We run car body plants and maintain our own machines, so every repair comes out of our budget.
We need a six-axis industrial arm that carries body-side panels between spot-welding stations and holds them there, delivered with its gripper and with whatever it stands on.

1. It carries 210 kg at the tool face, centred 300 mm in front of it. The gripper comes on top. It holds this load with the power off.
2. The wrist reaches at least 2.75 m from the base axis. The shoulder axis stands at least 850 mm above the floor.
3. The base turns a full 360 degrees. The three main axes turn at 80 degrees/s or more. Positions repeat within ±0.3 mm.
4. If the base axis runs away at full speed and load, it must be stopped mechanically, and the repair must be cheap.
5. The tool face follows ISO 9409-1-125-6-M10. Panels weigh up to 40 kg and have 0.8 mm flanges and two locating holes for 16 mm pins, 330 mm apart. The grip must survive loss of air.
6. On the concrete floor it stays within a 1.9 m circle. Complete, it weighs at most 2.3 t. Our fork trucks (forks 125 x 45 mm) must be able to lift the arm off and exchange it.
7. Our cabinets give 400 V, with 20 A continuous for each main axis and 8 A for each wrist axis. The tool gets 24 V and 6 bar air.
8. It works three shifts among weld spatter and grinding dust: wrist IP67, the rest IP54.
9. Our fitters must be able to change a motor, the wrist or the tool's supply line in place.
10. We take 600 a year and aim at €60,000 each, without cabinet.
11. We expect a general machine builder: moulding, presswork, welding, milling, turning up to 1 m long, gear hobbing but no gear grinding, painting, and outside forges, extruders and foundries.

---

**Reach and what it costs in torque**

1. *Link lengths.* The shoulder sits 312 mm ahead of the base axis. The lower arm is 1,075 mm, and the forearm 1,690 mm, with its axis 225 mm above the elbow. With the lower arm leaning 76 degrees forward, reach is 312 + 1,075 x sin 76 + 1,705 = 3,060 mm. A forearm as short as the lower arm would give only 2,450 mm.

2. *The shoulder needs help.* At full lean the payload's centre is 3.27 m from J2, so it alone brings 2,060 N x 3.27 m = 6.7 kN m. With arm and gripper I estimate about 14 kN m. A 38 N m motor through 265 to 1 at 85% gives 8.5 kN m, and at 4,000 rpm it just allows 90 degrees/s. More ratio would cost speed, so the weight has to be balanced.
   - A counterweight 0.6 m behind J2 would need 1,100 kg, which breaks the 2.3 t limit.
   - A spring balancer pulls on a pin 210 mm behind J2. Upright it has no lever. At full lean it pulls 30 kN at 209 mm, or 6.3 kN m. Over the whole travel I estimate that J2 is left with 8.0 kN m at worst.
   - One spring of 26 mm wire would see 8 x 30,000 x 226 / (π x 26³) = 980 MPa and take a set. Three nested springs share the pull, and the outer one sees about 445 MPa.

3. *Wrist motors at the elbow.* Every kilogram at the wrist costs J3 16.6 N m. The three wrist motors therefore stand round the forearm's axis at the elbow, from 140 mm ahead of J3 to 124 mm behind it, and drive three concentric shafts. Nothing electric lies in the wrist, which helps its sealing. The price is coupling: J4 also turns J5 and J6, and the controller must make up for it.

4. *Iron below, aluminium above.* The swivel body and lower arm are ductile iron, which is stiff and cheap. Elbow housing, forearm and wrist head are A356. An iron forearm tube would add about 25 kg at 1.81 m from J2, or 0.44 kN m at full lean. J2 has only about 0.5 to spare. The tube is 140 mm across with 15 mm walls, and bends with an estimated 31 MPa at rated load. The wrist housing stays iron, because the J4 seal runs on a track ground on it.

**Six joints, need against drive**

5. Each joint turns on a bought cycloidal reducer with its own main bearings.

| Joint | Needed | Rated |
|---|---|---|
| J1 | no weight, only acceleration | 4.9 kN m |
| J2 | 8.0 kN m (estimate) | 8.5 |
| J3 | 7.0 kN m (estimate) | 7.9 |
| J4, J5 | 2,060 N x 0.535 m = 1.10 kN m, or about 1.3 with head and gripper (estimate) | 1.37 |
| J6 | the gripper's offset | 0.78 |

   The J2 and J3 input gears sit straight on the motor shafts. Motor and reducer pilots have 0.02 mm of play and are cut in one set-up, so the gears run true.

6. *Gears without a grinder.* Case-hardened teeth would need grinding after the quench. The 42CrMo4 gears are hardened and tempered to 300 HB first, and hobbed last on the ground bore, so no later heat moves the teeth. This also serves the price.

7. *A wrist that comes off whole.* The J5 and J6 shafts each have a sliding spline. The wrist draws off forward, and the aluminium forearm can grow more than its steel shafts.

**A full turn that still ends**

8. A fixed stop as wide as the swivel's dog would cost J1 part of its circle. Here the dog pushes a pin along a slot. At 180 degrees the pin has moved 45 mm. Two degrees later, at 55 mm, its shoe meets a square steel tube. The tube folds at about 80 kN over 56 mm, which takes 4.5 kJ, and the brake brings this to 6.6. At full reach and 95 degrees/s the payload alone brings 210 x (3.58 x 1.66)² / 2 = 3.7 kJ. With arm and gripper I estimate 5.5 to 6.5. The motor's rotor, at 3,300 rpm, adds about 1.1, and the 15 kg centre gear, at 776 rpm, about 0.9. The repair is one tube and one roll pin.

**Floor, forks and lines**

9. *Stand.* A welded steel riser lifts the cast base 270 mm, so the shoulder is 940 mm up. A taller iron base would cost more metal and still need a wide foot. The riser's foot puts six anchors at 740 mm radius.

10. *Exchange.* Two steel fork pockets are bolted to the swivel body. Inside they are 164 x 74 mm, and 148 mm wide past the bolt heads.

11. *Cables.* All cables and the air hose rise through J1 in a 100 mm pipe. One metre is free between ties, so 180 degrees of J1 twists it 180 degrees a metre. The cable is rated for 360.

12. *Tool supply.* A separate hose runs outside, from a coupling on the swivel body to the gripper. A retractor above the forearm takes up 280 mm with 60 to 280 N.

**Holding the panel**

13. Two like stations sit 330 mm apart on one spine of aluminium tube, each with a locating pin and three toggle clamps. A clamp gives 120 N m / 0.07 m = 1.7 kN and locks past centre, so it holds without air.

**Making 600 a year**

- Links, balancer can and wrist castings: sand cast and milled. Permanent moulds for metre-long links don't pay at this volume.
- Forearm: one cored casting, 962 mm long, turned between centres within the 1 m lathe. Its bearing seats are therefore in a bolted-on bell ring and bearing holder.
- J4 shaft: two lengths, for the same lathe.
- Motors: bought stator, rotor, brake and encoder, in extruded cases, milled flanges and gravity die-cast brake housings.
- Riser: plasma- and laser-cut plate, with the base's seat milled after welding.
- Sheet covers and brackets: laser-cut, folded where needed. Gripper frame and guards: sawn tube, welded.
- Bought: reducers, mitre gears, bearings, seals, power clamps, hose clamps and connectors.

**Order of building and repair**

1. Weld the riser, mill its seat and anchor it.
2. Join swivel body, J1 reducer, base and cable pipe, and bolt them on.
3. Add the J1 motor, J2 reducer, lower arm and J2 motor.
4. Close the balancer in a press, then pin it in with the arm upright.
5. Add elbow housing and J3 motor, then the forearm with its wrist, then the wrist motors.
6. Lay the harness, then fit covers, fork pockets, tool supply and gripper.

In service each motor comes off by four screws, and the wrist by the twelve screws of the J4 reducer's case. The tool supply unplugs at both ends.

**Check against the brief**

1. Payload: to be tested. By estimate J2 needs 8.0 of its 8.5 kN m, J3 7.0 of 7.9, and J4 and J5 about 1.3 of 1.37, so the margins on J2 and the wrist are thin. All three must be worked out again with the pieces' added-up masses before the test. Power off: the J2 and J3 brakes hold 14.6 and 13.7 kN m, and those of J4 and J5 at least 12 N m x 100 x 60 / 36 = 2.0 kN m. J6's holds 12 x 81 x 54 / 42 = 1,250 N m against only the gripper's offset, so this is met.
2. Reach 3,060 mm against 2,750, and shoulder height 940 mm against 850: met.
3. Full turn, 180 degrees each way: met. Speed: met empty, at 95, 90 and 95 degrees/s. Missed when J2 or J3 lifts the full load at its worst: on J2, 7 kW x 0.85 / 8.0 kN m sustains only about 43 degrees/s. 80 would take 8.0 x 1.40 / 0.85 = 13 kW, hardly within 20 A: does the buyer need it there too? Repeatability: to be tested.
4. Runaway: tube and brake take 6.6 kJ against an estimated 7.5 to 8.5. Missed at full reach, load and speed: a runaway motor can push about as hard as the brake holds, so each crush tube must take all 8.5 kJ, about 152 kN over 56 mm, and pin, dog and block have to be worked out for it and tested. The roll pin must also leave the folded tube more than 7 mm. These tubes, J2's new stop, the J2 and J3 lugs' crash sum, the shield's clearance, the flattened locating pin and the casting checks are still missing from the model that follows, and all of them hold up its release.
5. Tool face, six M10 on 125 mm: met. The 16 mm pins stand 330 mm apart as asked, but one must be flattened, or the holes' tolerance can jam the panel. Grip without air: met, as the locked clamps press with 6 x 1.7 kN, and friction of 0.1 on both faces holds 2.0 kN against the panel's 0.4. Gripper with a 40 kg panel: to be tested.
6. Foot 1,720 mm of 1,900: met. The anchors have to be sized for the buyer's concrete. Mass: budget 1,890 kg. Adding up the pieces gives about 2,070 kg, nearly 10% more but still within 2.3 t. The forks fit; the lift itself is to be tested.
7. 16 A of 20 and 6 A of 8 continuous: met. Tool supply: met, with a 24 V valve and clamps rated at 5 of the 6 bar. Peak torque draws more for a moment: to be tested with the cabinets.
8. IP67 and IP54: to be tested. Life in three shifts isn't shown: reducers, bearings, springs, cables and the forearm, with 95 MPa at the drives' peak, need a fatigue sum for the plant's cycle.
9. Changes in place: met, but the arm must be propped first, as each brake leaves with its motor. Before release the manual must show how to prop or sling each joint from J2 to J6, and J2 must be held both ways, since the balancer can swing an unloaded arm upright.
10. Price: not costed; all pieces must be priced against the €60,000 before release. Iron castings, hobbed gears and the welded riser serve it.

Weak spots that stay open:
- A full-speed crash on J2 or J3 crushes its buffer. The lugs are sized for 115 and 120 kN; the crash force has to be calculated, and lugs or buffers enlarged to suit.
- With J2 and J3 both at their ends, elbow and retractor can meet the balancer. At the ends of J5 the gripper's shield can meet the bell ring. Only the controller's limits prevent both, so the shield must be cut back or J5 stopped sooner. As the balancer holds loaded springs, J2's rear stop must come forward until nothing can strike it; the angle has to be worked out, and costs folding room.
- Base, swivel body and balancer can may freeze with small shrink holes at their heavy places. The foundry must feed or chill these, and swivel body and can, which carry the arm and 30 kN of spring, must pass an ultrasonic check.

design.py (build123d, millimetres) builds the pieces and their assembly, and ends with product, the parts list, where each made piece names the folder of its shop programs. Its other words: bodies: what moves as one, the first standing still; joins: how the copies of a body hold; joints: a tree, each at 0 in the pose drawn; stops: copies that meet at the end of a range; loops: pins that close a linkage; couples: gears, screws, belts and cables; followers: pushed along until they touch; springs: their two ends; order: each copy with the way it comes from, and how far; show: about six seconds of the product at work; stands: false if it is held, hung or bolted down; mounted: what a wall, door or bench holds; pushed: stays until it is moved on; yearly: how many are made in a year; spec: the ratings, loads, sizes and flows of such a product; drives: what moves each axis; tools: tool points with their payload; harnesses: wires and cables with their ends, holds and runs, cut to length. Part 1 of 6:

FILE: design.py
"""Six-axis body-shop robot with the long forearm, on its riser, with dress pack and panel gripper."""
import functools
import math
from types import SimpleNamespace as Sizes

from build123d import *


# Each link has its own frame: x forward, y to the robot's left, z up. These turn a feature's z to a side.
UP, DOWN, FRONT, BACK, LEFT, RIGHT = Rot(), Rot(180, 0, 0), Rot(0, 90, 0), Rot(0, -90, 0), Rot(-90, 0, 0), Rot(90, 0, 0)


def ring(circle, count, start=0, at=UP):
    """Places on a bolt circle."""
    return [at * Rot(0, 0, start + 360 * k / count) * Pos(circle / 2, 0) for k in range(count)]


def grid(xs, ys, at=UP):
    return [at * Pos(x, y) for x in xs for y in ys]


def on(frames, places, lift=0):
    """The places in each of the frames, lifted along their own z."""
    return [f * p * Pos(0, 0, lift) for f in (frames if isinstance(frames, list) else [frames]) for p in places]


# ---------------------------------------------------------------- axes
SHOULDER_X, SHOULDER_Z = 312, 670
LOWER_ARM, ELBOW_RISE, FOREARM, FLANGE_REACH = 1075, 225, 1690, 235
POSE = dict(J1=162, J2=-55, J3=-63, J4=-90, J5=-90, J6=0)  # J3 is measured against the lower arm
TRAVEL = dict(J1=(-180, 180), J2=(-60, 76), J3=(-70, 160), J4=(-360, 360), J5=(-125, 125), J6=(-360, 360))  # J3 with J2's travel: 366 against the level
# Where J2 and J3 together would bring the elbow onto the balancer, the controller stops short; the ranges here are independent

# ---------------------------------------------------------------- fits, screws, keys, bearings, seals
EDGE = 0.5  # lead-in chamfer
JOURNAL = 15.012  # 15 m5
PLAY, EASY, PRESS, SHRINK = 0.04, 0.2, 0.015, 0.06  # on the diameter: a pilot, a loose spigot, a press fit, a shrink fit
SLIP = 0.12  # pilots above 100 are milled, not bored H7
SNUG = 0.02  # pilots that line a shaft up with a reducer are gauged, H6 on h5: the J2 and J3 input gears run within 0.04 of their reducers' axes
PITCH = {3: 0.5, 4: 0.7, 5: 0.8, 6: 1, 8: 1.25, 10: 1.5, 12: 1.75, 16: 2, 20: 2.5, 24: 3}
TAP_DRILL = {3: 2.5, 4: 3.3, 5: 4.2, 6: 5, 8: 6.8, 10: 8.5, 12: 10.2, 16: 14, 20: 17.5, 24: 21}
CLEAR = {3: 3.4, 4: 4.5, 5: 5.5, 6: 6.6, 8: 9, 10: 11, 12: 13.5, 16: 17.5, 20: 24}
SPOT = {4: 8, 5: 10, 6: 11, 8: 15, 10: 17.5, 12: 19, 16: 26, 20: 38}
MAIN_KEY = Sizes(w=10, h=8, sunk=5, length=56)  # DIN 6885
CENTRE_KEY = Sizes(w=10, h=8, sunk=5, length=20)
WRIST_KEY = Sizes(w=8, h=7, sunk=4, length=40)
TUBE_KEY = Sizes(w=8, h=5, sunk=3, length=16)  # DIN 6885-3, low
SMALL_KEY = Sizes(w=5, h=5, sunk=3, length=14)
BRAKE_KEY = Sizes(w=6, h=6, sunk=3.5, length=28)
BEARINGS = {"6002": (15, 32, 9), "6006": (30, 55, 13), "6009": (45, 75, 16), "6205": (25, 52, 15), "6208": (40, 80, 18), "6302": (15, 42, 13),
            "6826": (130, 165, 18), "NKI 40/30": (40, 55, 30)}
J1_SEAL, J4_SEAL, J5_SEAL = (110, 130, 12), (170, 190, 13), (60, 72, 8)  # DIN 3760
PIVOT_NEEDLES, PIVOT_RING = (45, 55, 20), (40, 45, 20)  # NK 45/20 on its inner ring
J5_NEEDLES, SEAL_SLEEVE = (60, 72, 25), (55, 60, 35)  # NK 60/25 on an inner ring that is the J5 seal's track too
J5_STEADY, J6_STEADY, J6_THRUST = (30, 37, 20), (15, 21, 12), (15, 28, 4)  # needle bushes HK 3020 and HK 1512; AXK 1528 with its washers
J6_SHIM, J6_FLOAT = (15, 21, 1), 0.1  # DIN 988, behind the front bush: the J6 shaft's shoulder stops on it
PIN_SEAL, ROD_WIPER, THRUST_WASHER = (45, 55, 4), (40, 48, 4), (52, 78, 2)
WAVE_WASHERS = {"6205": Sizes(bore=43.5, outer=51.6, t=0.6, room=2.2, newtons=100), "6302": Sizes(bore=35, outer=41.6, t=0.5, room=1.8, newtons=75),
                "6009": Sizes(bore=65, outer=74.5, t=0.8, room=3, newtons=350)}
WAVE_PRELOAD = 0.2  # each is drawn so much higher than its room
DOWEL_D, DOWEL_LENGTH = 8, 24
MARK_W, MARK_LENGTH, MARK_DEPTH = 6, 20, 3  # mastering notches, one in each link of a joint: a gauge blade enters both at zero
CORD, CORD_ROOM, CORD_GROOVE = 2.5, 2, 3.4  # O-rings, and the depth and width of their grooves
LOCK_NUTS = {4: (7, 3.2, 5), 5: (8, 4.7, 6.2), 6: (10, 5.2, 7), 8: (13, 6.8, 9.2), 12: (18, 10.8, 14.4), 24: (36, 21.5, 28.7)}  # ISO 10511: flats, hexagon, height
CLINCH_NUTS = {6: (8.7, 11, 4)}  # hole, body, height
TRAY_WASHER, BEARING_WASHER = (8.4, 24, 2), (4.3, 12, 1)  # ISO 7093
ROOT_WASHER, BASE_WASHER = (13, 24, 2.5), (21, 37, 3)  # ISO 7089, 300 HV

# ---------------------------------------------------------------- motors: z along the shaft from the mounting face
MAIN = Sizes(side=174, pilot=114.3, play=SNUG, circle=200, screw=12, case=199, stator=158, rotor=116, stack=124, core=45, shaft=35, reach=79, key=MAIN_KEY,
             front="6208", rear="6205", rear_seat=25 + PRESS, seal=(40, 55, 7), brake=144, brake_seat=22, brake_key=BRAKE_KEY, lead_turn=20, tie=6, corner=170, turret=96, torque=38, amps=16)
SMALL = Sizes(side=130, pilot=110, play=SLIP, circle=145, screw=8, case=145, stator=108, rotor=64, stack=70, core=32, shaft=24, reach=58, key=WRIST_KEY,
              front="6006", rear="6302", rear_seat=JOURNAL, seal=(30, 42, 7), brake=86, brake_seat=14, brake_key=SMALL_KEY, lead_turn=0, tie=5, corner=124, turret=82, torque=11, amps=6)
MOTOR_PLATE, MOTOR_PILOT, MOTOR_SPIGOT, STACK_START, TIE_SINK, SHAFT_THREAD = 20, 5, 4, 38, 8, 18
STATOR_SHRINK, STATOR_STEP, STATOR_SHOULDER = 0.08, 5, 6  # the case is shrunk on 0.2 tight, which lasts to 130 C; less is drawn
STATOR_PIN, STATOR_PIN_DEPTH = (5, 12), 5
BRAKE_HUB_START, BRAKE_HUB_SPARE = 4, 3
BRAKE_HOUSING, BRAKE_WALL, BRAKE_LENGTH, DIE_DRAFT = 63, 20, 40, 1.2
ENCODER_D, ENCODER_LENGTH, ENCODER_STUB = 58, 42, 10
CAP_RIM, CAP_NECK, CAP_HEIGHT, CAP_WALL, CAP_TAPER, CAP_PORT, CAP_PORT_D = 18, 22, 56, 2.5, 5, 33, 18
CAP_SLOPE = CAP_TAPER / 2 / (CAP_HEIGHT - CAP_NECK)
CAP_ROUND = 1.5  # inside corners
for motor in (MAIN, SMALL):
    motor.end = motor.case + BRAKE_HOUSING
    motor.bolts = ring(motor.circle, 4, 45)
    motor.ties = ring(motor.corner, 4, 22.5)
    motor.cap_at = Pos(0, 0, -motor.end) * DOWN
    motor.cap_screws = ring(motor.corner, 4, 22.5)
    motor.port_at = Pos(motor.turret / 2 - CAP_SLOPE * (CAP_PORT - CAP_NECK), 0, CAP_PORT) * Rot(0, 90 - math.degrees(math.atan(CAP_SLOPE)), 0)
    motor.brake_at = Pos(0, 0, -motor.case - BRAKE_WALL) * DOWN
    motor.brake_screws = ring(motor.brake - 12, 3, 75)
    motor.encoder_at = motor.brake_at * Pos(0, 0, BRAKE_LENGTH)
    motor.socket_at = Pos(motor.side / 2, 0, 15 - motor.case) * FRONT
    motor.lead_hole = motor.brake_at * Rot(0, 0, motor.lead_turn) * Pos(motor.brake / 2 - 1, 0)
    motor.pin_at = Pos(motor.stator / 2 - STATOR_PIN_DEPTH, 0, -STACK_START - motor.stack / 2) * FRONT
    motor.bearing_screws = ring(BEARINGS[motor.front][1] + 8, 3, 0, Pos(0, 0, -MOTOR_PLATE - MOTOR_SPIGOT) * DOWN)
ENCODER_HOLES = ring(68, 4)
ENCODER_SCREWS = ENCODER_HOLES[1::2]

# ---------------------------------------------------------------- reducers: z toward the output from the case's mounting face
ARM_BOLTS = [Rot(0, 0, 120 * group + 11 * (k - 4.5)) * Pos(117, 0) for group in range(3) for k in range(10)]
R1 = Sizes(pilot=400, play=SLIP, nose_play=SLIP, spigot=10, tail=0, flange_d=500, flange=35, nose_d=420, nose=120, hub=380, face=135, boss=200, bore=150, race=350,
           bolts=ring(455, 24), screw=16, sink=0, out=ring(300, 18), out_screw=16, through=False, face_ring=204, ratio=49)
R2 = Sizes(pilot=312, play=SNUG, nose_play=SLIP, spigot=30, tail=40, flange_d=384, flange=35, nose_d=312, nose=140, hub=290, face=155, boss=160, bore=62, race=268,
           bolts=ring(352, 24, 7.5), screw=12, sink=13, out=ARM_BOLTS, out_screw=12, through=False, face_ring=164, ratio=265)
R3 = Sizes(pilot=312, play=SNUG, nose_play=SLIP, spigot=60, tail=30, flange_d=384, flange=35, nose_d=322, nose=54, hub=322, face=70, boss=160, bore=62, race=268,
           bolts=ring(352, 24, 7.5), screw=12, sink=13, out=ARM_BOLTS, out_screw=12, through=False, face_ring=164, ratio=250)
R4 = Sizes(pilot=190, play=SNUG, nose_play=SLIP, spigot=35, tail=0, flange_d=240, flange=40, nose_d=J4_SEAL[1], nose=45, hub=168, face=50, boss=110, bore=62, race=172,
           bolts=ring(216, 12, 15), screw=10, sink=0, out=ring(144, 12), out_screw=10, through=True, face_ring=158, ratio=81)
R5 = Sizes(pilot=190, play=SLIP, nose_play=SNUG, spigot=20, tail=0, flange_d=240, flange=25, nose_d=190, nose=50, hub=160, face=55, boss=100, bore=60, race=164,
           bolts=ring(216, 12, 15), screw=10, sink=0, out=ring(130, 10), out_screw=10, through=True, face_ring=146, ratio=100)
R6 = Sizes(pilot=150, play=SLIP, nose_play=SLIP, spigot=8, tail=0, flange_d=200, flange=40, nose_d=160, nose=55, hub=140, face=63, boss=70, bore=40, race=128,
           bolts=ring(178, 12, 15), screw=8, sink=12, out=ring(104, 12, 15), out_screw=8, through=False, face_ring=74, ratio=81)
BOSS, OUT_THREAD, OUT_SINK, TAIL_STEP = 5, 28, 12, 20

# ---------------------------------------------------------------- gears
# The flanks see 590 MPa at the drives' peak, and bear 750 for ever. With no gear grinder, the steel is hardened and tempered first, to 300 HB,
# and the teeth are finish-hobbed last, on the ground bore, so that no quench moves them
J1_MODULE, CENTRE_TEETH, CENTRE_WIDTH, CENTRE_BORE = 3, 120, 22, 140
WRIST_MODULE, BACKLASH, WHEEL_WIDTH = 2, 0.12, 20
J1_PINION = Sizes(motor=MAIN, module=J1_MODULE, teeth=28, hub=58, start=133, end=157, length=157, recess=48)
J4_PINION = Sizes(motor=SMALL, module=WRIST_MODULE, teeth=30, hub=44, start=90, end=110, length=110, recess=34)
J5_PINION = Sizes(motor=SMALL, module=WRIST_MODULE, teeth=36, hub=44, start=50, end=70, length=70, recess=34)
J6_PINION = Sizes(motor=SMALL, module=WRIST_MODULE, teeth=42, hub=44, start=24, end=44, length=64, recess=34)
J4_WHEEL = Sizes(teeth=66, start=230, end=271, bore=45, hub=64, nose=54, key=TUBE_KEY, key_at=260, nests="6006")
J5_WHEEL = Sizes(teeth=60, start=190, end=230, bore=30, hub=50, nose=39, key=TUBE_KEY, key_at=217, nests="6302")
J6_WHEEL = Sizes(teeth=54, start=164, end=190, bore=15, hub=34, nose=24, key=SMALL_KEY, key_at=176, nests=None)
LARGE_MITRE = Sizes(module=2.5, teeth=30, face=14, bore=30, hub=52, nose=39, front=29, back=67, fit=0, key=TUBE_KEY, key_at=57.5, screw=8, washer=(9, 38, 4))
SMALL_MITRE = Sizes(module=2, teeth=24, face=10, bore=15, hub=28, nose=21, front=18, back=41, fit=PLAY, key=SMALL_KEY, key_at=30, screw=5, washer=(5.5, 20, 2.5))
# A screw and an end washer clamp each mitre gear on its shaft; the hollow J5 shaft's is pressed on. The large ones have a set screw too.
MITRE_SET_SCREW, SET_SCREW_AT = (6, 10), Pos(0, LARGE_MITRE.bore / 2, LARGE_MITRE.key_at) * LEFT
END_THREAD = 3  # diameters deep
CROSS_TEETH = 56
MITRE_SPACER = (30 + PLAY, 38, 7)  # between bearing and mitre gear, within the circlip
MITRE_BEARING = LARGE_MITRE.back + MITRE_SPACER[2]  # behind the wrist's centre
MITRE_SHOULDER = MITRE_BEARING + BEARINGS["6006"][2]
CROSS_PITCH = WRIST_MODULE * CROSS_TEETH

# ---------------------------------------------------------------- riser and base
RISER_H, RISER_D, RISER_TOP, RISER_WALL = 270, 1220, 25, 10
SHELL_D, FOOT_D, FOOT_BORE, FOOT_T = 1200, 1720, 1100, 20
RISER_SEAT = 2  # the base's seat is milled so deep into the top, after welding
SHELL_H = RISER_H + RISER_SEAT - RISER_TOP - FOOT_T
FEET = ring(0, 3, -28)
ANCHORS = [Rot(0, 0, a) * Pos(740, 0, FOOT_T) for a in (-30, 30)]
JACK_HOLES = [Rot(0, 0, a) * Pos(810, 0, FOOT_T) for a in (-45, -15, 15, 45)]
BASE_SIDE, BASE_ARM, BASE_FOOT, BASE_SHOULDER, BASE_TOP = 610, 330, 40, 155, 224
TABLE_Z, TABLE_RIM, TABLE_TOP = 280, 330, 355
DECK_TOP = TABLE_Z - R1.face
DECK_UNDER = DECK_TOP - 28
BASE_BOLTS = grid((-265, 265), (-205, 205), Pos(0, 0, BASE_FOOT)) + grid((-205, 205), (-265, 265), Pos(0, 0, BASE_FOOT))
BASE_SPOT = 5  # spot faces for the hardened washers, which press with 180 MPa at the bolts' 400 N m
LIFTING_EYES = ring(750, 4, 45, Pos(0, 0, BASE_FOOT))
EYE_BOLT = Sizes(thread=20, length=30, collar=40, outer=72, inner=40, height=71)  # DIN 580
BASE_STOP_D, BASE_STOP_H = 36, 20  # three of them locate the base on the riser
BASE_STOPS = [side * Pos((BASE_SIDE + BASE_STOP_D) / 2, y) for side, y in ((UP, -270), (Rot(0, 0, -90), -270), (Rot(0, 0, -90), 270))]
J1_DRAIN = Pos(0, 296, DECK_TOP - 14) * LEFT  # from the lowest point of the J1 grease room
DRAIN_D, DRAIN_PITCH, DRAIN_THREAD, DRAIN_COLLAR, DRAIN_END_Y = 20, 1.5, 14, 25, 64  # DIN 908
# The swivel body's dog pushes the J1 stop's pin along its slot, so that J1 turns fully round. 2 degrees past the travel its shoe meets a crush tube,
J1_STOP_R, STOP_PIN_D, STOP_PIN_H, STOP_SLIDE, DOG_W = 300, 40, 55, 55, 50
STOP_SHOE = Sizes(w=44, length=50, sole=58, t=10)
CRUSH_TUBE = Sizes(side=30, wall=3, length=80, pin=(10, 80), pin_at=68)
CRUSH_TUBES = [turn * Pos(0, STOP_SLIDE + STOP_SHOE.length / 2, CRUSH_TUBE.side / 2) * LEFT for turn in ring(0, 2)]
CRUSH_PINS = [Pos(0, (at * Pos(0, 0, CRUSH_TUBE.pin_at)).position.Y, CRUSH_TUBE.side / 2) * FRONT for at in CRUSH_TUBES]
J1_STOP_AT = Pos(-J1_STOP_R, 0, BASE_TOP - 2)
STOP_BLOCK = Sizes(outer=-42, waist=46, inner=60, length=360, h=32, r=16, sink=16.5)
STOP_SCREWS = grid((42,), (-128, -100, 100, 128))
PIPE_D, PIPE_BORE, PIPE_FLANGE, PIPE_FLANGE_T = 110, 100, 140, 8
PIPE_SEAT, PIPE_RING = DECK_UNDER + 2, DECK_UNDER + 13
PIPE_FACE = Pos(0, 0, PIPE_SEAT) * DOWN
PIPE_SCREWS = ring(126, 4, 45, PIPE_FACE)
PIPE_MOUTHS = [Pos(0, 0, TABLE_TOP + 2), PIPE_FACE * Pos(0, 0, PIPE_FLANGE_T)]
BOX_X, BOX_Z, BOX_W, BOX_H, BOX_DEPTH, BOX_T = -300, 126, 450, 180, 172, 3
FRAME_T, GASKET_T, BOX_OPENING = 6, 2, (416, 154, 6)
BOX_AT = Location(Plane((BOX_X, 0, BOX_Z), (0, -1, 0), (-1, 0, 0)))  # x to the right, y up, z to the rear
BOX_SCREWS = grid((-115, 115), (-61, 4))
BOX_WINDOW = Sizes(at=Pos(0, -39), w=150, h=60, r=20)
PANEL_AT = Pos(0, 0, BOX_DEPTH + FRAME_T + GASKET_T + BOX_T)
FRAME_HOLES = grid((-216, -108, 0, 108, 216), (-85, 85)) + grid((-216, 216), (0,))
PANEL_SCREWS = on(PANEL_AT, FRAME_HOLES)
INLETS = [PANEL_AT * Pos(x, 0) for x in (-150, -80)]
INLET_SCREWS = grid((-16, 16), (-51.5, 51.5))  # heavy-duty housing, size 16 B
SERVICE_INLETS = grid((125, 160), (-16,), PANEL_AT)  # air and signals for the gripper
BATTERY_AT = PANEL_AT * Pos(25, 0)
BATTERY_SCREWS = grid((-46, 46), (-46, 46))
BOARD_W, BOARD_H, BOARD_T, BOARD_POST = 160, 60, 1.6, 10
BOARD_AT = Pos(-90, 45, BOX_T + BOARD_POST)
BOARD_HOLES = grid((-75, 0, 75), (-25, 25))
BOARD_SOCKETS = [(x, -16) for x in (-59, -37, -15, 15, 37, 59)] + [(-36, 17), (58, 15)]  # six encoders, signal inlet, battery
ENCODER_NETS = [["+5V", "GND", "VBAT", "GND", f"RQ{k}", f"XRQ{k}", "SCREEN"] for k in range(1, 7)]
SIGNAL_NETS = ["+5V", "GND"] + [net for pins in ENCODER_NETS for net in pins[4:6]] + ["SCREEN"]

# ---------------------------------------------------------------- swivel body and balancer
J1_REDUCER = Pos(0, 0, TABLE_Z) * DOWN
J1_MOTOR_Z, J1_MOTOR_ANGLE = 450, -82.5
J1_MOTOR_AT = Rot(0, 0, J1_MOTOR_ANGLE) * Pos(J1_MODULE * (CENTRE_TEETH + J1_PINION.teeth) / 2, 0, J1_MOTOR_Z) * Rot(0, 0, -J1_MOTOR_ANGLE)
J1_BOLTS = [p for p in on(J1_REDUCER, R1.bolts) if abs(p.position.X - J1_MOTOR_AT.position.X) > 50 or p.position.Y > 0]  # none under the pinion
GEAR_ROOM_D, GEAR_ROOM_TOP, CENTRE_GEAR_Z = 384, 320, 293
DRUM_D, DRUM_FACE, DRUM_RIM, CUP_D, CUP_FACED, CUP_FLOOR = 410, 10, -165, 300, 301, -120
SHOULDER = Pos(SHOULDER_X, 0, SHOULDER_Z)
J2_REDUCER = SHOULDER * Pos(0, DRUM_FACE, 0) * LEFT
J2_MOTOR_AT = SHOULDER * Pos(0, CUP_FLOOR, 0) * RIGHT
PIVOT_X, BALANCER_Y, CRANK = -280, 110, 210
CHEEK_IN, CHEEK_OUT, CHEEK_PAD = 165, 210, (80, 4)  # from the balancer's middle; the pad inside each cheek is machined
PIVOTS = [Pos(PIVOT_X, BALANCER_Y, SHOULDER_Z) * side * Pos(0, 0, CHEEK_OUT) for side in (LEFT, RIGHT)]
PIN_D, PIN_SHANK, PIN_HEAD, PIN_HEAD_T = 40, 50, 90, 12
PIN_SCREWS = ring(66, 4, 45)
POCKET_Y, POCKET_Z, POCKET_W, POCKET_H, POCKET_WALL, POCKET_FROM, POCKET_TO = 285, 340, 180, 90, 8, -280, 420
POCKET_PADS = (-130, 165)
POCKET_BOLT_X = [x + d for x in POCKET_PADS for d in (-22, 22)]
POCKET_BOLTS = [p for side in (LEFT, RIGHT) for p in grid(POCKET_BOLT_X, (0,), Pos(0, 0, POCKET_Z) * side * Pos(0, 0, POCKET_Y))]
MAST_AT, MAST, MAST_H = Pos(170, -POCKET_Y - 50, POCKET_Z + POCKET_H / 2), 50, 520  # its plate can take a valve panel
CAN_D, CAN_BORE, CAN_REAR, CAN_FRONT, CAN_PLATE, CAN_BOSS = 300, 266, -345, 270, 30, 164  # z along the rod, from the pivots
CAN_SCREWS = ring(283, 12, 15, Pos(0, 0, CAN_FRONT))
CAN_COVER_SCREWS = ring(130, 4, 45)
TRUNNIONS = [side * Pos(0, 0, CAN_BOSS) for side in (LEFT, RIGHT)]
ROD_D, ROD_LENGTH, ROD_THREAD, EYE_R, EYE_W, EYE_NECK = 40, 600, 24, 38, 38, 66
ROD_NOSE, ROD_TAIL, ROD_SOCKET = 34, 57, (12, 14)  # a hexagon socket in its tail holds the rod while eye and nut are tightened to 300 N m: 65 kN, twice the springs' pull
EYE_NIPPLE = Rot(0, 0, 235) * Pos(EYE_R, 0) * FRONT
BUSH_D, BUSH_LENGTH, BUSH_COLLAR, BUSH_COLLAR_D, BUSH_SINK, DISC_T = 65, 100, 14, 104, 9, 25
BUSH_GROOVE, BUSH_NIPPLE = (43, 4), Pos(-BUSH_COLLAR_D / 2, 0, 6) * BACK
BUSH_SCREWS = ring(86, 4, 45)
# 11 kN with the arm upright, 30 kN and 6.3 kN m at full forward lean. One spring of this wire would take a set, so three are nested, wound in turn left and right
SPRINGS = [Sizes(outer=outer, wire=wire, coils=coils, free=free, seat=seat) for outer, wire, coils, free, seat in ((252, 26, 9.5, 690, 0), (194, 20, 13, 705, 5), (148, 18, 15, 605, 10))]
SPRING_ROOM, SPRING_SPIGOT = 2, 16
# The buffers meet 2 degrees past the travel. Their lugs bear a drive's peak with the load's weight: 115 kN and 175 MPa on J2, 120 kN and 85 MPa on J3.
# A crash at full speed crushes the buffer, which is then renewed. J5 ends where the head's wedge meets the neck; J4 and J6 turn on freely.
LUG_ANGLE, LUG_W, STOP_R, STOP_LEAD, J2_BUFFER = 50, 76, 242, 2, (60, 25, 10)
J2_STOPS = [SHOULDER * Rot(0, LUG_ANGLE + end + way * STOP_LEAD, 0) * Pos(way * (LUG_W / 2 + J2_BUFFER[1]), -26, STOP_R) * side for end, way, side in zip(TRAVEL["J2"], (-1, 1), (FRONT, BACK))]

# ---------------------------------------------------------------- lower arm: z from the shoulder to the elbow
ARM_PARTING, ARM_WALL = 236, 14
ARM_ROWS = [(60, -160, 168, 68, 257, 14), (160, -122, 191, 68, 264, 16), (260, -72, 200, 73, 281, 20), (360, -50, 203, 88, 293, 24),  # z, rear, front, inner, outer, edge radius
            (460, -46, 204, 108, 297, 24), (560, -46, 204, 130, 297, 24), (660, -50, 202, 152, 296, 24), (760, -68, 197, 174, 292, 24),
            (860, -98, 188, 195, 286, 22), (960, -128, 173, 209, 280, 18), (1060, -150, 152, 213, 276, 14)]
ARM_CORE_HOLES = [Pos(90, 240, z) * LEFT for z in (380, 680)]
J2_HUB_D, J2_HUB_IN, J2_HUB_OUT, J2_DISC = 370, 62, 262, 226
J3_HUB_D, J3_HUB_OUT, J3_DISC, ELBOW_FACE = 318, 280, 272, 140
BOLT_TURN = Rot(0, 0, -30)
J2_OUTPUT = Pos(0, DRUM_FACE + R2.face, 0) * LEFT * BOLT_TURN
J3_OUTPUT = Pos(0, ELBOW_FACE + R3.face, LOWER_ARM) * LEFT * BOLT_TURN
J2_DISC_AT, J3_DISC_AT = Pos(0, J2_DISC, 0) * LEFT * BOLT_TURN, Pos(0, J3_DISC, LOWER_ARM) * LEFT * BOLT_TURN
ARM_SINK = 13
J3_DISH_AT, J3_DISH_D = J3_DISC_AT * Pos(0, 0, -6), 176
ARM_NIPPLES = on([J2_DISC_AT, J3_DISH_AT], [Rot(0, 0, -60) * Pos(62, 0)])
ARM_RIB = Sizes(r=340, start=62, arc=28, w=44, root=96, h=22)  # an arc on the inner face, above the shoulder
ROD_PIN_AT = Pos(-CRANK, J2_HUB_OUT + 2, 0) * LEFT
CLEVIS_W, CLEVIS_FLOOR, SPACER_LENGTH = 48, -168, 6
CLEVIS_PAD = Pos(-CRANK, BALANCER_Y - BEARINGS["NKI 40/30"][2] / 2 - SPACER_LENGTH, 0) * LEFT
HARNESS_X, ARM_PAD = 90, 302
ARM_FACE = Location(Plane((HARNESS_X, ARM_PAD, 0), (-1, 0, 0), (0, 1, 0)))  # y along the arm, z outward
ARM_COVER_AT, BRIDGE_AT = ARM_FACE * Pos(0, 520), ARM_FACE * Pos(0, 600)
ARM_COVER_SCREWS = grid((-44, 44), (-170, 0, 170))
BRIDGE_SCREWS = grid((-88, 88), (-18, 18))
BRIDGE_H, BRIDGE_T = 52, 4
J3_STOP_R, J3_STOP_Y, J3_STOP_FACES, J3_BUFFER = 228, 166, (-85, -114), (45, 20, 8)  # the faces' angles above the arm's x
J3_STOPS = [Pos(0, J3_STOP_Y, LOWER_ARM) * Rot(0, -angle, 0) * Pos(J3_STOP_R, 0) * side for angle, side in zip(J3_STOP_FACES, (UP, DOWN))]
ARM_BOSSES = [Pos(x, y, z) * LEFT for x, y, z in ((168, 296, 760), (168, 296, 790), (140, 289, 905))]  # for the user's brackets

# ---------------------------------------------------------------- elbow and forearm: x along the forearm's axis, from above the elbow
ELBOW = Pos(0, 0, -ELBOW_RISE)
J3_REDUCER = ELBOW * Pos(0, ELBOW_FACE, 0) * LEFT
J3_MOTOR_AT = ELBOW * Pos(0, 10, 0) * RIGHT
GEARBOX_REAR, GEARBOX_FRONT, GEARBOX_BORE = 140, 305, 150
WRIST_CENTRES = WRIST_MODULE * (J4_WHEEL.teeth + J4_PINION.teeth) / 2
WRIST_MOTOR_AT = [Rot(a, 0, 0) * Pos(GEARBOX_REAR, WRIST_CENTRES, 0) * Rot(-a, 0, 0) * BACK for a in (225, 135, 45)]  # J4, J5, J6
ELBOW_COVER_AT, ELBOW_COVER = Pos(256, 14, -232) * FRONT, (150, 140, 22)
ELBOW_COVER_SCREWS = grid((-62, 62), (-57, 57))
# The valve plate stands off the right side on three pillars, and the harness passes behind it.
VALVE_POSTS, VALVE_POST = [Pos(x, -128, z) * RIGHT for x, z in ((206, -232), (206, -280), (238, -70))], (8, 13, 60, 12)
VALVE_PLATE = [(188, -305, 12), (280, -315, 12), (390, -260, 12), (470, -150, 12), (385, 5, 12), (222, -55, 12), (180, -160, 12)]
VALVE_PLATE_AT, VALVE_PLATE_T = Pos(0, VALVE_POSTS[0].position.Y - VALVE_POST[2], 0) * RIGHT, 5
MANIFOLD_AT, MANIFOLD, MANIFOLD_SCREWS = VALVE_PLATE_AT * Pos(340, -160, VALVE_PLATE_T) * Rot(0, 0, -55), (140, 84, 26), grid((-61, 61), (0,))
ELBOW_NIPPLE, ELBOW_OUTLET = (Pos(200, -136, z) * RIGHT for z in (60, -60))
J3_OUTLET = J3_MOTOR_AT * Pos(-102, 0)
ELBOW_HOLES = [Pos(158, 138, z) * LEFT for z in (45, 85)]  # for the user's brackets
TUBE_D, TUBE_WALL, ROOT_D, ROOT_T, ROOT_SPIGOT, BELL_D, BELL_START, BELL_END = 140, 15, 226, 23, 8, 244, 1277, 1365
ROOT_NECK, ROOT_TAPER_END, BELL_NECK = 168, 430, 164
BELL_SEAM, BELL_FLOOR = 1245, 1295  # the forearm is turned between centres, so the bell is bolted on, and it and a holder have the bearing seats
NOSE_D, BELL_NOSE, HOLDER_NOSE, HOLDER_D, HOLDER_T = 90, 8, 6, 130, 28  # their pilots on the forearm, and the holder
BELL_FACE, HOLDER_FACE = Pos(BELL_SEAM, 0, 0) * FRONT, Pos(GEARBOX_FRONT - ROOT_SPIGOT, 0, 0) * BACK
RING_BOLTS = ring(116, 12, 0, BELL_FACE)  # they keep the seam shut to 11 kN m; the drives' peak brings 6.3
HOLDER_SCREWS = ring(112, 4, 45)
ROOT_BOLTS = ring(196, 12, 0, Pos(GEARBOX_FRONT, 0, 0) * FRONT)
J4_REDUCER = Pos(BELL_END, 0, 0) * FRONT
J4_DOWEL, J4_DOWEL_LENGTH = Pos(108, 0), 60  # through the reducer's flange: it clocks the seal holder, with its mastering notch, to the bell
J4_DOWEL_END = (J4_DOWEL_LENGTH - R4.flange) / 2
DOWEL_SLOT = (DOWEL_D + 3, DOWEL_D + PLAY, DOWEL_D)  # radial, so that the dowel only clocks and the pilots centre
J4_FRONT_BEARING, J4_TUBE_END, J4_INPUT_KEY = 1277, 1345, 1327
BELL_NIPPLE, BELL_OUTLET = (Pos(1312, 0, 0) * Rot(15, 0, 0) * side * Pos(0, 0, BELL_D / 2) for side in (RIGHT, DOWN))
FOREARM_PAD = 84
TOP_PAD, UNDER_PAD = Pos(538, 0, FOREARM_PAD), Pos(480, 0, -FOREARM_PAD) * DOWN
PAD_SCREWS = grid((0,), (-26, 26))

# ---------------------------------------------------------------- wrist: from its centre
WRIST_REAR = BELL_END + R4.face - FOREARM
NECK_R, NECK_SIDE, WRIST_DISC = 52, 55, -75
CARTRIDGE_D, CARTRIDGE_FIT, CARTRIDGE_FLANGE, CARTRIDGE_SINK, SHIM_T = 82, 70, 8, 4.5, 0.5  # the shim is chosen to set the mitres' mesh
CARTRIDGE_START = WRIST_REAR + BOSS + 2
CARTRIDGE_SCREWS = ring(96, 4, 45)
CIRCLIP = Sizes(bore=55, t=2, groove=58, room=2.15, wide=5, lug=6.5, hole=2.5)  # DIN 472
J5_TUBE_END, CROSS_END = SMALL_MITRE.back + J6_THRUST[2], SMALL_MITRE.front + 1  # short of the centre
J6_END = FOREARM - SMALL_MITRE.front  # flush with its gear, so that the end washer leaves the shaft its float
J5_REDUCER = Pos(0, WRIST_DISC - R5.face, 0) * LEFT
J5_COVER_RIM, J5_COVER_H, SEAL_RING_T, J4_SEAL_DEPTH = 34, 40, 31, 25
HEAD_RING_D, HEAD_RING_T, HEAD_FACE, HEAD_SIDE = 250, 28, 150, 104
HEAD_CHEEK = NECK_SIDE + 4  # a cheek wraps two thirds of the ring, and stands as near the neck as it can
J5_SEAL_AT, J5_BOSS_D = Pos(0, HEAD_SIDE - 2, 0) * LEFT, 96  # the far side of the head runs on a needle bearing in this boss
HEAD_RING_AT = J5_REDUCER * Pos(0, 0, R5.flange) * DOWN
J6_REDUCER = Pos(HEAD_FACE, 0, 0) * FRONT
CASE_W, CASE_NOSE, CASE_FLOOR, CASE_TOP, CASE_SPIGOT, CASE_COVER_T, CROSS_KEY = 164, 152, 120, 142, 55, 6, 130  # z along the bend axis
CASE_BOLTS, CASE_CROWN = grid((94, 130), (-69, 69)), 8
CASE_DOWEL = Pos(CROSS_PITCH, 70, HEAD_SIDE)  # with the second spigot, it sets the first on the J5 axis
CASE_SCREWS = [Rot(0, 0, a) * Pos(68.5, 0) for a in (90, 150, 210, 270)] + [Pos(CROSS_PITCH, 0) * Rot(0, 0, a) * Pos(71, 0) for a in (-25, 25)]
FLANGE_D, FLANGE_BORE, FLANGE_T = 160, 80, FLANGE_REACH - HEAD_FACE - R6.face  # ISO 9409-1-125-6-M10
TOOL_BOLTS, TOOL_DOWEL = ring(125, 6), ring(125, 1, 30)
J6_NIPPLE = HEAD_RING_AT * Pos(137, 0)  # grease passes the last mitres and the J6 reducer, and leaves at the flange's rim
J6_OUTLET, OUTLET_SINK, OUTLET_WELL = Pos(0, FLANGE_D / 2, 8) * LEFT, 6, (50, 11)

# ---------------------------------------------------------------- cable holds and dress pack
SADDLE_BORE, SADDLE_LENGTH, SADDLE_FOOT = 30, 36, 14  # the foam wrap by which a saddle grips the bundle is left off
SADDLE_SCREWS = grid((-27, 27), (0,))
SWIVEL_SADDLE = Pos(105, 135, TABLE_TOP + 30) * Rot(0, 0, -38)  # the bundle runs along its y
ARM_SADDLES = [ARM_FACE * Pos(0, z) for z in (250, 810)]
ELBOW_SADDLE = Pos(250, 134, 50) * LEFT * Rot(0, 0, -140)
HOSE_D = 69
CLAMP_D, CLAMP_RISE, CLAMP_FOOT = 118, 80, 10
CLAMP_SCREWS = grid((-33, 33), (0,))  # the hose runs along its x
POCKET_TOP = POCKET_Z + POCKET_H / 2
POCKET_CLAMPS = [Pos(-225, -325, POCKET_TOP), Pos(-100, 392, POCKET_TOP), Pos(165, 392, POCKET_TOP)]
ARM_CLAMP = BRIDGE_AT * Pos(0, 0, BRIDGE_H) * Rot(0, 0, 55)
HOSE_ANGLE_AT = Pos(500, 88, FOREARM_PAD)
ELBOW_CLAMP = Location(Plane((500, 175, 118), (0, -1, 0), (-1, 0, 0)))
# The hose ends in a clamp on the wrist's neck, and what it carries goes on in a spiral wrap. The clamp's ball is set so that the hose winds either way round the forearm.
NECK_CLAMP, NECK_PAD = Pos(-200, -80, 0) * RIGHT * Rot(0, 0, 90), (86, 40, 8, 46)
NECK_RING = Rot(0, 0, -90) * Pos(95, 0, 160) * Rot(0, -25, 0) * Rot(0, 0, -35) * LEFT
NECK_BALL = NECK_RING * Pos(0, 0, -76)
J5_NIPPLE = J5_REDUCER * DOWN * Pos(0, 0, J5_COVER_H)
HEAD_POST = J5_NIPPLE * Pos(80, 0)
RETRACTOR_AT = Pos(-55, -40, 200)
RETRACTOR_LENGTH, RETRACTOR_W, RETRACTOR_H, RETRACTOR_WALL, LID_SKIRT = 715, 370, 110, 3, 16
RETRACTOR_FLOOR = RETRACTOR_AT.position.Z - RETRACTOR_H / 2
RETRACTOR_SEAT = grid((168,), (-70, 10), Pos(0, 0, RETRACTOR_FLOOR))
# The incoming hose ends in a holder between tray and lid, and what it carries loops on to the slider in a spiral wrap
END_HOLDER_AT, END_HOLDER = RETRACTOR_AT * Pos(120, 45), (24, 96)
END_HOLDER_SCREWS = [END_HOLDER_AT * side * Pos(0, 0, RETRACTOR_H / 2) for side in (DOWN, UP)]
GUIDE_LENGTH, GUIDE_LIP, GUIDE_SPREAD = 40, 12, 125
GUIDE_SCREWS = grid((RETRACTOR_LENGTH - 20,), (-30, 30))
RETRACTOR_STROKE, SLIDER_LENGTH, ROD_POST_T, SLIDE_ROD_D, SLIDE_ROD_SINK = 280, 50, 30, 12, 10
RETURN_SPRING = Sizes(outer=85, wire=5, coils=16, free=520, fitted=440, seat=5)
ANGLE_T = 5
PLATE_SADDLE, PLATE_NOTCH = UNDER_PAD * Pos(-85, 40, ANGLE_T), UNDER_PAD * Pos(-135, -85)
POST_FLATS, POST_LENGTH = 10, 50  # posts that bundles are tied to
BOX_POSTS = [Pos(-45, -1, BOX_T)]
EARTH_AT = Pos(-90, -1, BOX_T)
# The bundle that crosses J1 rises on into the right cheek's window, and is tied to a hanger across it
HANGER_AT = Pos(0, BALANCER_Y - CHEEK_IN - 3, 630) * LEFT
HANGER = Sizes(start=-112, end=100, w=36, t=5, ties=(-15, 86))
HANGER_SCREWS = grid((-100, -82), (0,))
# The dress pack plugs into a block on the right cheek, so that it can be renewed by itself.
COUPLING_AT, COUPLING, COUPLING_SCREWS = Pos(-168, BALANCER_Y - CHEEK_OUT + 3, 575) * RIGHT, (76, 40, 32), grid((-31, 31), (0,))
COUPLING_IN, COUPLING_OUT = ([Pos(x, way * COUPLING[1] / 2, 18) * side for x in (13, -13)] for way, side in ((1, LEFT), (-1, RIGHT)))  # air, signals
SWIVEL_POSTS = [Pos(-100, BALANCER_Y - CHEEK_OUT + 3, 520) * RIGHT, Pos(158, -214, 378)]
ELBOW_POSTS = [Pos(206, -122, -190) * RIGHT]

# ---------------------------------------------------------------- gripper: z out of the flange; two like stations on one spine
ADAPTER_D, ADAPTER_T = 200, 20
SPINE_W, SPINE_H, SPINE_FROM, SPINE_TO = 40, 60, -170, 505
FRAME_WALL, FRAME_TOP, STATION_PITCH = 4, ADAPTER_T + SPINE_H, 330
STATIONS = grid((0,), (0, STATION_PITCH), Pos(0, 0, FRAME_TOP))
BOOM, BOOM_FROM, BOOM_TO, BOOM_Y = 40, -680, 115, 146
RAIL_FROM, RAIL_TO, RAIL_Y = (-185, -325), 270, 66  # the lower rail runs on to the shield
DOCK_PIN_D, DOCK_PIN_LENGTH = 34, 135
# Each power clamp stands on a bracket, whose upright carries the rest for the panel. x runs from the clamp's pivot to its arm's tip.
RAIL_CLAMPS, BOOM_CLAMP = grid((-100, 160), (0,), Pos(0, 0, BOOM)), Pos(-645, 0, BOOM) * Rot(0, 0, 180)
BRACKET = Sizes(t=30, start=-62, seat=55, upright=52, end=88)
TOGGLE = Sizes(w=46, nose=24, head=-62, h=76, pivot=54, barrel=-140, end=-164, shaft=16, cheek=8, reach=70, grip=80, opens=105, torque=120)
TOGGLE_AT, TOGGLE_SCREWS = Pos(0, 0, BRACKET.seat), grid((-44, 4), (0,))
TOGGLE_PORTS = [[Pos(x, side * 31, 20) * DOWN for x in (-152, -128)] for side in (1, -1)]  # to close and to open, on each side
BUTTON_D, BUTTON_H, PANEL_T = 20, 10, 0.8
BUTTONS = [TOGGLE_AT * Pos(TOGGLE.reach, 0, TOGGLE.grip - BUTTON_H), TOGGLE_AT * Pos(TOGGLE.reach, 0, TOGGLE.grip + PANEL_T + BUTTON_H) * DOWN]
LOCATOR_AT, LOCATOR_D, LOCATOR_TIP, LOCATOR_STUD = Pos(55, 0, BOOM), 28, 16, BOOM + 18
# Each guard is two trusses of square tube, one above the other: x along them, y from the back bar to the front bar.
GUARD_TUBE, GUARD_WALL, GUARD_DEPTH, GUARD_SLANT, GUARD_LEAN, GUARD_RISE = 30, 2, 120, 30, 20, 65
GUARD_BARS = [200 + 2 * k * GUARD_DEPTH * math.tan(math.radians(GUARD_SLANT)) for k in range(3)]
GUARD_FOOT_AT, GUARD_FOOT_T = Pos(0, -110) * Rot(0, 0, -90), 8
GUARD_SCREWS = grid((25, 43), (0,))
GUARD_AT = GUARD_FOOT_AT * Rot(0, 0, 90) * Rot(90 - GUARD_LEAN, 0, 0) * Pos(0, 29, -GUARD_TUBE / 2)
TRUSSES = [Sizes(at=UP, back=1, rungs=(-70, 70)), Sizes(at=Pos(-70, 0, GUARD_RISE), back=0, rungs=(0,))]
GUARD_SPACERS = [Pos(x, y, GUARD_TUBE / 2) for x, y in ((-135, 0), (55, GUARD_DEPTH))]
GUARD_POST_AT, GUARD_POST = Pos(-5, GUARD_DEPTH, -GUARD_TUBE / 2) * DOWN, 45
DOCK_EYE_AT, DOCK_EYE, DOCK_BUSH = Pos(-170, GUARD_DEPTH + GUARD_TUBE / 2, GUARD_RISE / 2) * LEFT, (110, 84, 12), (24, 34, 8, 46, 4)
SHIELD_AT, SHIELD_Y = Pos(-290, 0, FRAME_TOP), (60, 375)  # the centres of its round ends
SHIELD_W, SHIELD_DEPTH, SHIELD_T = 270, 72, 1.5
SHIELD_SCREWS = grid((-16, 16), (0,))
VALVE_AT = Location(Plane((-SPINE_W / 2, 280, ADAPTER_T + SPINE_H / 2), (0, 1, 0), (-1, 0, 0)))
VALVE_SCREWS = grid((-45, 45), (0,))


# ================================================================ features
def steps(start, *sizes):
    """Points (r, z) along a stepped round, from (diameter, end) pairs."""
    points = []
    for d, end in sizes:
        points += [(d / 2, start), (d / 2, end)]
        start = end
    return points


def profile(outside, inside=None, edge=EDGE):
    """The half section of a round piece, with its outer corners chamfered. Both lists rise in z."""
    loop = outside + (inside or [(0, outside[0][1]), (0, outside[-1][1])])[::-1]
    loop = [Vector(p) for p, q in zip(loop, loop[1:] + loop[:1]) if p != q]
    points = []
    for a, b, c in zip(loop[-1:] + loop[:-1], loop, loop[1:] + loop[:1]):
        u, v = (b - a).normalized(), (c - b).normalized()
        square = edge and b.X > 0 and u.cross(v).Z > 0.99 and min((b - a).length, (c - b).length) > 1.5 * edge
        points += [b - u * edge, b + v * edge] if square else [b]
    return [(p.X, p.Y) for p in points]


def outline(points, at=UP):
    """A sketch from corners (x, y) or (x, y, radius)."""
    with BuildSketch(Plane(at)) as sketch:
        turning = sum(p[0] * q[1] - q[0] * p[1] for p, q in zip(points, points[1:] + points[:1]))
        Polygon(*[p[:2] for p in points][::1 if turning > 0 else -1], align=None)
        for x, y, radius in (p for p in points if len(p) == 3):
            fillet(sketch.vertices().sort_by_distance((x, y, 0))[0], radius)
    return sketch.sketch


def rounded(w, h, radius, at=UP):
    with BuildSketch(Plane(at)) as sketch:
        if radius * 2 < min(w, h):
            RectangleRounded(w, h, radius)
        else:
            SlotOverall(max(w, h), min(w, h), rotation=90 * (h > w))
    return sketch.sketch


def regular(flats, sides, at=UP):
    with BuildSketch(Plane(at)) as sketch:
        RegularPolygon(flats / 2, sides, major_radius=False, rotation=180 / sides)
    return sketch.sketch


def spin(points, at=UP, mode=Mode.ADD):
    """Revolves a half section about z, at one place or several."""
    with BuildPart() as round_body:
        revolve(outline(points, RIGHT), Axis.Z)
    with Locations(*(at if isinstance(at, list) else [at])):
        add(round_body.part, mode=mode)


def boss(at, d, height, draft=0, mode=Mode.ADD):
    """A round that ends at the place, and widens by its draft toward its root."""
    spin([(0, 0), (d / 2, 0), (d / 2 + height * math.tan(math.radians(draft)), -height), (0, -height)], at, mode)


def pad(at, w, h, radius, height, draft=2):
    """The same with an oblong face."""
    more = height * math.tan(math.radians(draft))
    extrude(rounded(w + 2 * more, h + 2 * more, radius + more, at * Pos(0, 0, -height)), height, taper=draft)


def slab(sketch, thickness, edge):
    """A cast plate with rounded edges."""
    with BuildPart() as plate:
        extrude(sketch, thickness)
        normal = sketch.face().normal_at()
        fillet([e for f in plate.faces() if abs(f.normal_at().dot(normal)) > 0.99 for e in f.edges()], edge)
    add(plate.part)


def flow(rows, at=UP, mode=Mode.ADD):
    """A smooth body along z through rows (z, x0, x1, y0, y1, corner radius)."""
    loft([rounded(x1 - x0, y1 - y0, r, at * Pos((x0 + x1) / 2, (y0 + y1) / 2, z)) for z, x0, x1, y0, y1, r in rows], mode=mode)


def blend(radius):
    """Fillets the seam that the last feature made."""
    fillet(edges(Select.NEW).sort_by(lambda seam: round(seam.center().dot(Vector(1, 2, 3)), 3)), radius)


def drill(places, d, depth):
    boss(places, d, depth, mode=Mode.SUBTRACT)


def seat(places, *bores):
    """A stepped bore from (diameter, depth) pairs, with a lead-in at its mouth."""
    points = steps(-EDGE, *[(d, -depth) for d, depth in bores])
    spin([(0, 0), (points[0][0] + EDGE, 0), *points, (0, points[-1][1])], places, Mode.SUBTRACT)


def tap(places, size, depth, drilled=None):
    """Blind threads; the drill goes three pitches further."""
    drilled = drilled or depth + 3 * PITCH[size]
    spin([(0, 0), *steps(0, (size, -depth), (TAP_DRILL[size], -drilled)), (0, -drilled)], places, Mode.SUBTRACT)

def clearance(places, size, depth, sink=0):
    """Holes for screws, counterbored by sink."""
    sizes = [(SPOT[size], -sink)] if sink else []
    spin([(0, 0), *steps(0, *sizes, (CLEAR[size], -depth)), (0, -depth)], places, Mode.SUBTRACT)


def through_tube(places, height, size=6):
    """Holes for screws that bear inside a box section, and in the far wall those for the driver. The places lie on the face that is clamped, z inward."""
    clearance(on(UP, places, FRAME_WALL), size, FRAME_WALL)
    drill(on(UP, places, height), SPOT[size], FRAME_WALL + 1)


def flipped(places, depth=0):
    """The same holes, from the other side of a wall."""
    return [p * Pos(0, 0, -depth) * DOWN for p in places]


def keyseat(key, shaft, z):
    extrude(rounded(key.length, key.w, key.w / 2, key_place(key, shaft, z)), key.h, mode=Mode.SUBTRACT)


def key_place(key, shaft, z):
    return Pos(shaft / 2 - key.sunk, 0, z) * FRONT


def keyway_top(key, bore):
    return bore / 2 - key.sunk + key.h + 0.3


def keyway(key, bore, start, end):
    top = keyway_top(key, bore)
    extrude(outline([(0, -key.w / 2), (top, -key.w / 2), (top, key.w / 2), (0, key.w / 2)], Pos(0, 0, start)), end - start, mode=Mode.SUBTRACT)


def ream(places, d, depth):
    """Blind holes for dowels."""
    spin([(0, 0), *steps(0, (d, -depth), (round(d) - 0.25, -depth - 3)), (0, -depth - 3)], places, Mode.SUBTRACT)


def notch(places):
    for at in places:
        extrude(rounded(MARK_LENGTH, MARK_W, MARK_W / 2, at), -MARK_DEPTH, mode=Mode.SUBTRACT)


def bearing_bores(name, depth=None, tight=True):
    """A bearing's seat, N7 or else H7, and the relief that keeps the shoulder off its inner ring."""
    bore, outer, width = BEARINGS[name]
    return [(outer - tight * PRESS * (2 if "NKI" in name else 1), depth or width), (outer - round((outer - bore) / 4), (depth or width) + 1)]


def floating_bores(name, sunk=0):
    """The seat of a bearing that slides against a wave washer."""
    return bearing_bores(name, sunk + BEARINGS[name][2] + WAVE_WASHERS[name].room, tight=False)


def half_tooth(module, teeth, radius, backlash):
    """Half the angle that a 20 degree involute tooth spans at that radius."""
    involute = lambda a: math.tan(a) - a
    pressure = math.radians(20)
    base = module * teeth / 2 * math.cos(pressure)
    return (math.pi / 2 - backlash / module) / teeth + involute(pressure) - involute(math.acos(min(base / radius, 1)))


def cut_teeth(module, teeth, start, end, backlash=BACKLASH):
    radii = [module * (teeth / 2 + k) for k in (-1.25, 0, 1.1)]
    flank = lambda k, side: [Vector(r, 0, start).rotate(Axis.Z, 360 * k / teeth + side * math.degrees(half_tooth(module, teeth, r, backlash))) for r in radii]
    flanks = []
    for k in range(teeth):
        rising, falling = flank(k, -1), flank(k, 1)
        flanks += [Edge.make_three_point_arc(*rising), Edge.make_line(rising[2], falling[2]), Edge.make_three_point_arc(*falling[::-1]), Edge.make_line(falling[0], flank(k + 1, -1)[0])]
    extrude(Face(Wire.make_circle(radii[2] + 1, Plane.XY.offset(start)), [Wire(flanks)]), end - start, dir=(0, 0, 1), mode=Mode.SUBTRACT)


def fold(sheet):
    """A strip bent along y. Its path (x, z) is the underside; the inner radius is 1.5 thicknesses."""
    path, under, over = [Vector(p) for p in sheet.path], [], []
    for k, p in enumerate(path):
        u = (p - path[k - 1] if k else path[1] - p).normalized()
        v = (path[k + 1] - p).normalized() if k + 1 < len(path) else u
        q = p + Vector(-u.Y - v.Y, u.X + v.X) * (sheet.t / (1 + u.dot(v)))
        turn = u.cross(v).Z
        radii = [(), ()] if abs(turn) < 1e-6 else [(2.5 * sheet.t,), (1.5 * sheet.t,)][::1 if turn > 0 else -1]
        under.append((p.X, p.Y, *radii[0]))
        over.append((q.X, q.Y, *radii[1]))
    extrude(outline(under + over[::-1], RIGHT), sheet.width / 2, both=True)


def hat(top, feet, height):
    return [(-feet / 2, 0), (-top / 2, 0), (-top / 2, height), (top / 2, height), (top / 2, 0), (feet / 2, 0)]


def box_tube(w, h, wall, at, length):
    extrude(rounded(w, h, 2 * wall, at), length)
    extrude(rounded(w - 2 * wall, h - 2 * wall, wall, at), length, mode=Mode.SUBTRACT)


# ================================================================ riser
BASE_PRINT = (BASE_SIDE + 4, BASE_SIDE + 4, 32, Pos(0, 0, RISER_TOP))


def make_riser_top():
    with BuildPart() as top:
        with BuildSketch():
            Circle(RISER_D / 2)
        extrude(amount=RISER_TOP)
        extrude(rounded(*BASE_PRINT), -RISER_SEAT, mode=Mode.SUBTRACT)
        drill(on(UP, BASE_BOLTS, RISER_TOP - BASE_FOOT), 20, RISER_TOP)
        drill(on(UP, BASE_STOPS, RISER_TOP), 12, RISER_TOP)
    return top.part


BASE_STOP = profile(steps(0, (BASE_STOP_D, BASE_STOP_H)), steps(0, (CLEAR[12], BASE_STOP_H)))


def make_riser_shell():
    with BuildPart() as shell:
        revolve(outline(profile(steps(0, (SHELL_D, SHELL_H)), steps(0, (SHELL_D - 2 * RISER_WALL, SHELL_H)), 0), RIGHT), Axis.Z, 180)
    return shell.part


def make_riser_rib():
    reach = SHELL_D / 2 - RISER_WALL - 0.5
    with BuildPart() as rib:
        extrude(outline([(150, SHELL_H), (150, SHELL_H - 60), (FOOT_BORE / 2 - 30, 0), (reach, 0), (reach, SHELL_H)]), RISER_WALL)
    return rib.part


def make_riser_foot():
    with BuildPart() as foot:
        revolve(outline(profile(steps(0, (FOOT_D, FOOT_T)), steps(0, (FOOT_BORE, FOOT_T)), 0), Rot(0, 0, -180 / len(FEET)) * RIGHT), Axis.Z, 360 / len(FEET))
        clearance(ANCHORS, 20, FOOT_T)
        drill(JACK_HOLES, 16, FOOT_T)
    return foot.part


def make_anchor():
    with BuildPart() as anchor:
        spin(profile(steps(-FOOT_T, (20, 0), (60, 6), (20, 42))))  # its length in the floor is left off
        extrude(regular(30, 6, Pos(0, 0, 6)), 18)
    return anchor.part


# ================================================================ base
BASE_WELL, BASE_WINDOW, BASE_WINDOW_DEPTH = 436, BOX_AT * BOX_WINDOW.at * Pos(0, -3), 26
LOCATING_FACE, LOCATING_FACES = (48, 144, 10), [side * Pos(0, 0, BASE_SIDE / 2 - 7) for side in (LEFT, RIGHT)]
PIPE_SPOT = PIPE_FLANGE + 6
BASE_SEAT = (Pos(0, 0, DECK_TOP), (R1.boss, BOSS + 1), (PIPE_D + EASY, DECK_TOP - DECK_UNDER))
DRAIN_BORES = [(DRAIN_D, DRAIN_THREAD + 3), (DRAIN_D - DRAIN_PITCH, J1_DRAIN.position.Y - DRAIN_END_Y)]
STOP_PAD = 312
STOP_SEAT = (64, STOP_PAD + 10, 1, J1_STOP_AT * Pos(STOP_BLOCK.inner - 31, 0))
J1_MARK = Rot(0, 0, 135)
BASE_MARKS = [J1_MARK * Pos(250, 0, BASE_TOP)]


@functools.cache
def base_casting():
    with BuildPart() as base:
        extrude(rounded(BASE_SIDE, BASE_SIDE, 30), BASE_FOOT, taper=2)
        for size in ((BASE_SIDE, BASE_ARM), (BASE_ARM, BASE_SIDE)):
            extrude(rounded(*size, 16), BASE_SHOULDER, taper=2)
        for turn in (0, 90):  # the walls run out into the feet
            loft([rounded(BASE_SIDE - 6 - rise / 8, BASE_ARM + 2 * spread, 16, Pos(0, 0, BASE_FOOT + rise) * Rot(0, 0, turn)) for spread, rise in ((16, -1), (3, 7), (-4, 24))])
        spin([(0, 0), (280, 0), (274, 176, 20), (252, 200, 12), (251, BASE_TOP, 5), (0, BASE_TOP)])
        pad(Pos(-247, 0, BASE_TOP - 1), 100, STOP_PAD, 14, 76, 1.5)
        spin([(0, 0), (266, 0), (259, 172, 10), (234, 172, 10), (228, 134, 14), (190, DECK_UNDER), (0, DECK_UNDER)], mode=Mode.SUBTRACT)
        for size in ((BASE_SIDE - 44, BASE_ARM - 30), (BASE_ARM - 30, BASE_SIDE - 30)):
            extrude(rounded(*size, 12), DECK_UNDER - 2, taper=2, mode=Mode.SUBTRACT)
        boss(J1_DRAIN * Pos(0, 0, -2), 36, 110)
        spin([(0, DECK_TOP), (R1.hub / 2 + 4, DECK_TOP), (BASE_WELL / 2 - 3, DECK_TOP + 8, 4), (BASE_WELL / 2, BASE_TOP), (0, BASE_TOP)], mode=Mode.SUBTRACT)
        boss(Pos(0, 0, DECK_TOP), PIPE_D - 8, DECK_TOP - DECK_UNDER, -3, Mode.SUBTRACT)
    return base.part


def make_base():
    with BuildPart() as base:
        add(base_casting())
        extrude(rounded(700, 400, 1, BOX_AT), 20, mode=Mode.SUBTRACT)
        extrude(rounded(BOX_WINDOW.w, BOX_WINDOW.h, BOX_WINDOW.r, BASE_WINDOW), -BASE_WINDOW_DEPTH, mode=Mode.SUBTRACT)
        for at in LOCATING_FACES:
            extrude(rounded(*LOCATING_FACE, at), 10, mode=Mode.SUBTRACT)
        seat(*BASE_SEAT)
        clearance(on(Pos(0, 0, DECK_UNDER) * DOWN, R1.out), R1.out_screw, DECK_TOP - DECK_UNDER, PIPE_SEAT - DECK_UNDER)
        drill(J1_DRAIN * DOWN, DRAIN_COLLAR + 3, 8)
        for bore in DRAIN_BORES:
            drill(J1_DRAIN, *bore)
        extrude(rounded(*STOP_SEAT), 4, mode=Mode.SUBTRACT)
        tap(on(J1_STOP_AT, STOP_SCREWS), 16, 33)
        notch(BASE_MARKS)
        clearance(BASE_BOLTS, 20, BASE_FOOT, BASE_SPOT)
        drill(LIFTING_EYES, EYE_BOLT.thread, BASE_FOOT)
        drill(Pos(0, 0, DECK_UNDER) * DOWN, PIPE_SPOT, PIPE_SEAT - DECK_UNDER)
        seat(PIPE_FACE, (PIPE_D + EASY, 5))
        tap(PIPE_SCREWS, 6, 12)
        drill(on(BOX_AT, BOX_SCREWS[::2]), 8, 22)
        tap(on(BOX_AT, BOX_SCREWS[1::2]), 8, 16)
        tap(on(BOX_AT, [*BOX_POSTS, EARTH_AT], -BOX_T), 6, 10)
    return base.part


STOP_RUN = 2 * STOP_SLIDE + STOP_SHOE.length
STOP_SLOTS = [((STOP_SHOE.sole + 2, STOP_RUN + 20, 11), STOP_SHOE.t + EASY), ((STOP_SHOE.w + EASY, STOP_RUN + 2 * CRUSH_TUBE.length, 6), STOP_BLOCK.h)]  # each with its depth from the underside
SHOE_STEPS = [((STOP_SHOE.w, STOP_SHOE.length, 3), STOP_BLOCK.h), ((STOP_SHOE.sole, STOP_SHOE.length, 3), STOP_SHOE.t)]


def make_stop_pin():
    with BuildPart() as pin:
        for size, height in SHOE_STEPS:
            extrude(rounded(*size), height)
        spin(profile(steps(STOP_SHOE.t, (STOP_PIN_D - EASY, STOP_PIN_H))))
    return pin.part
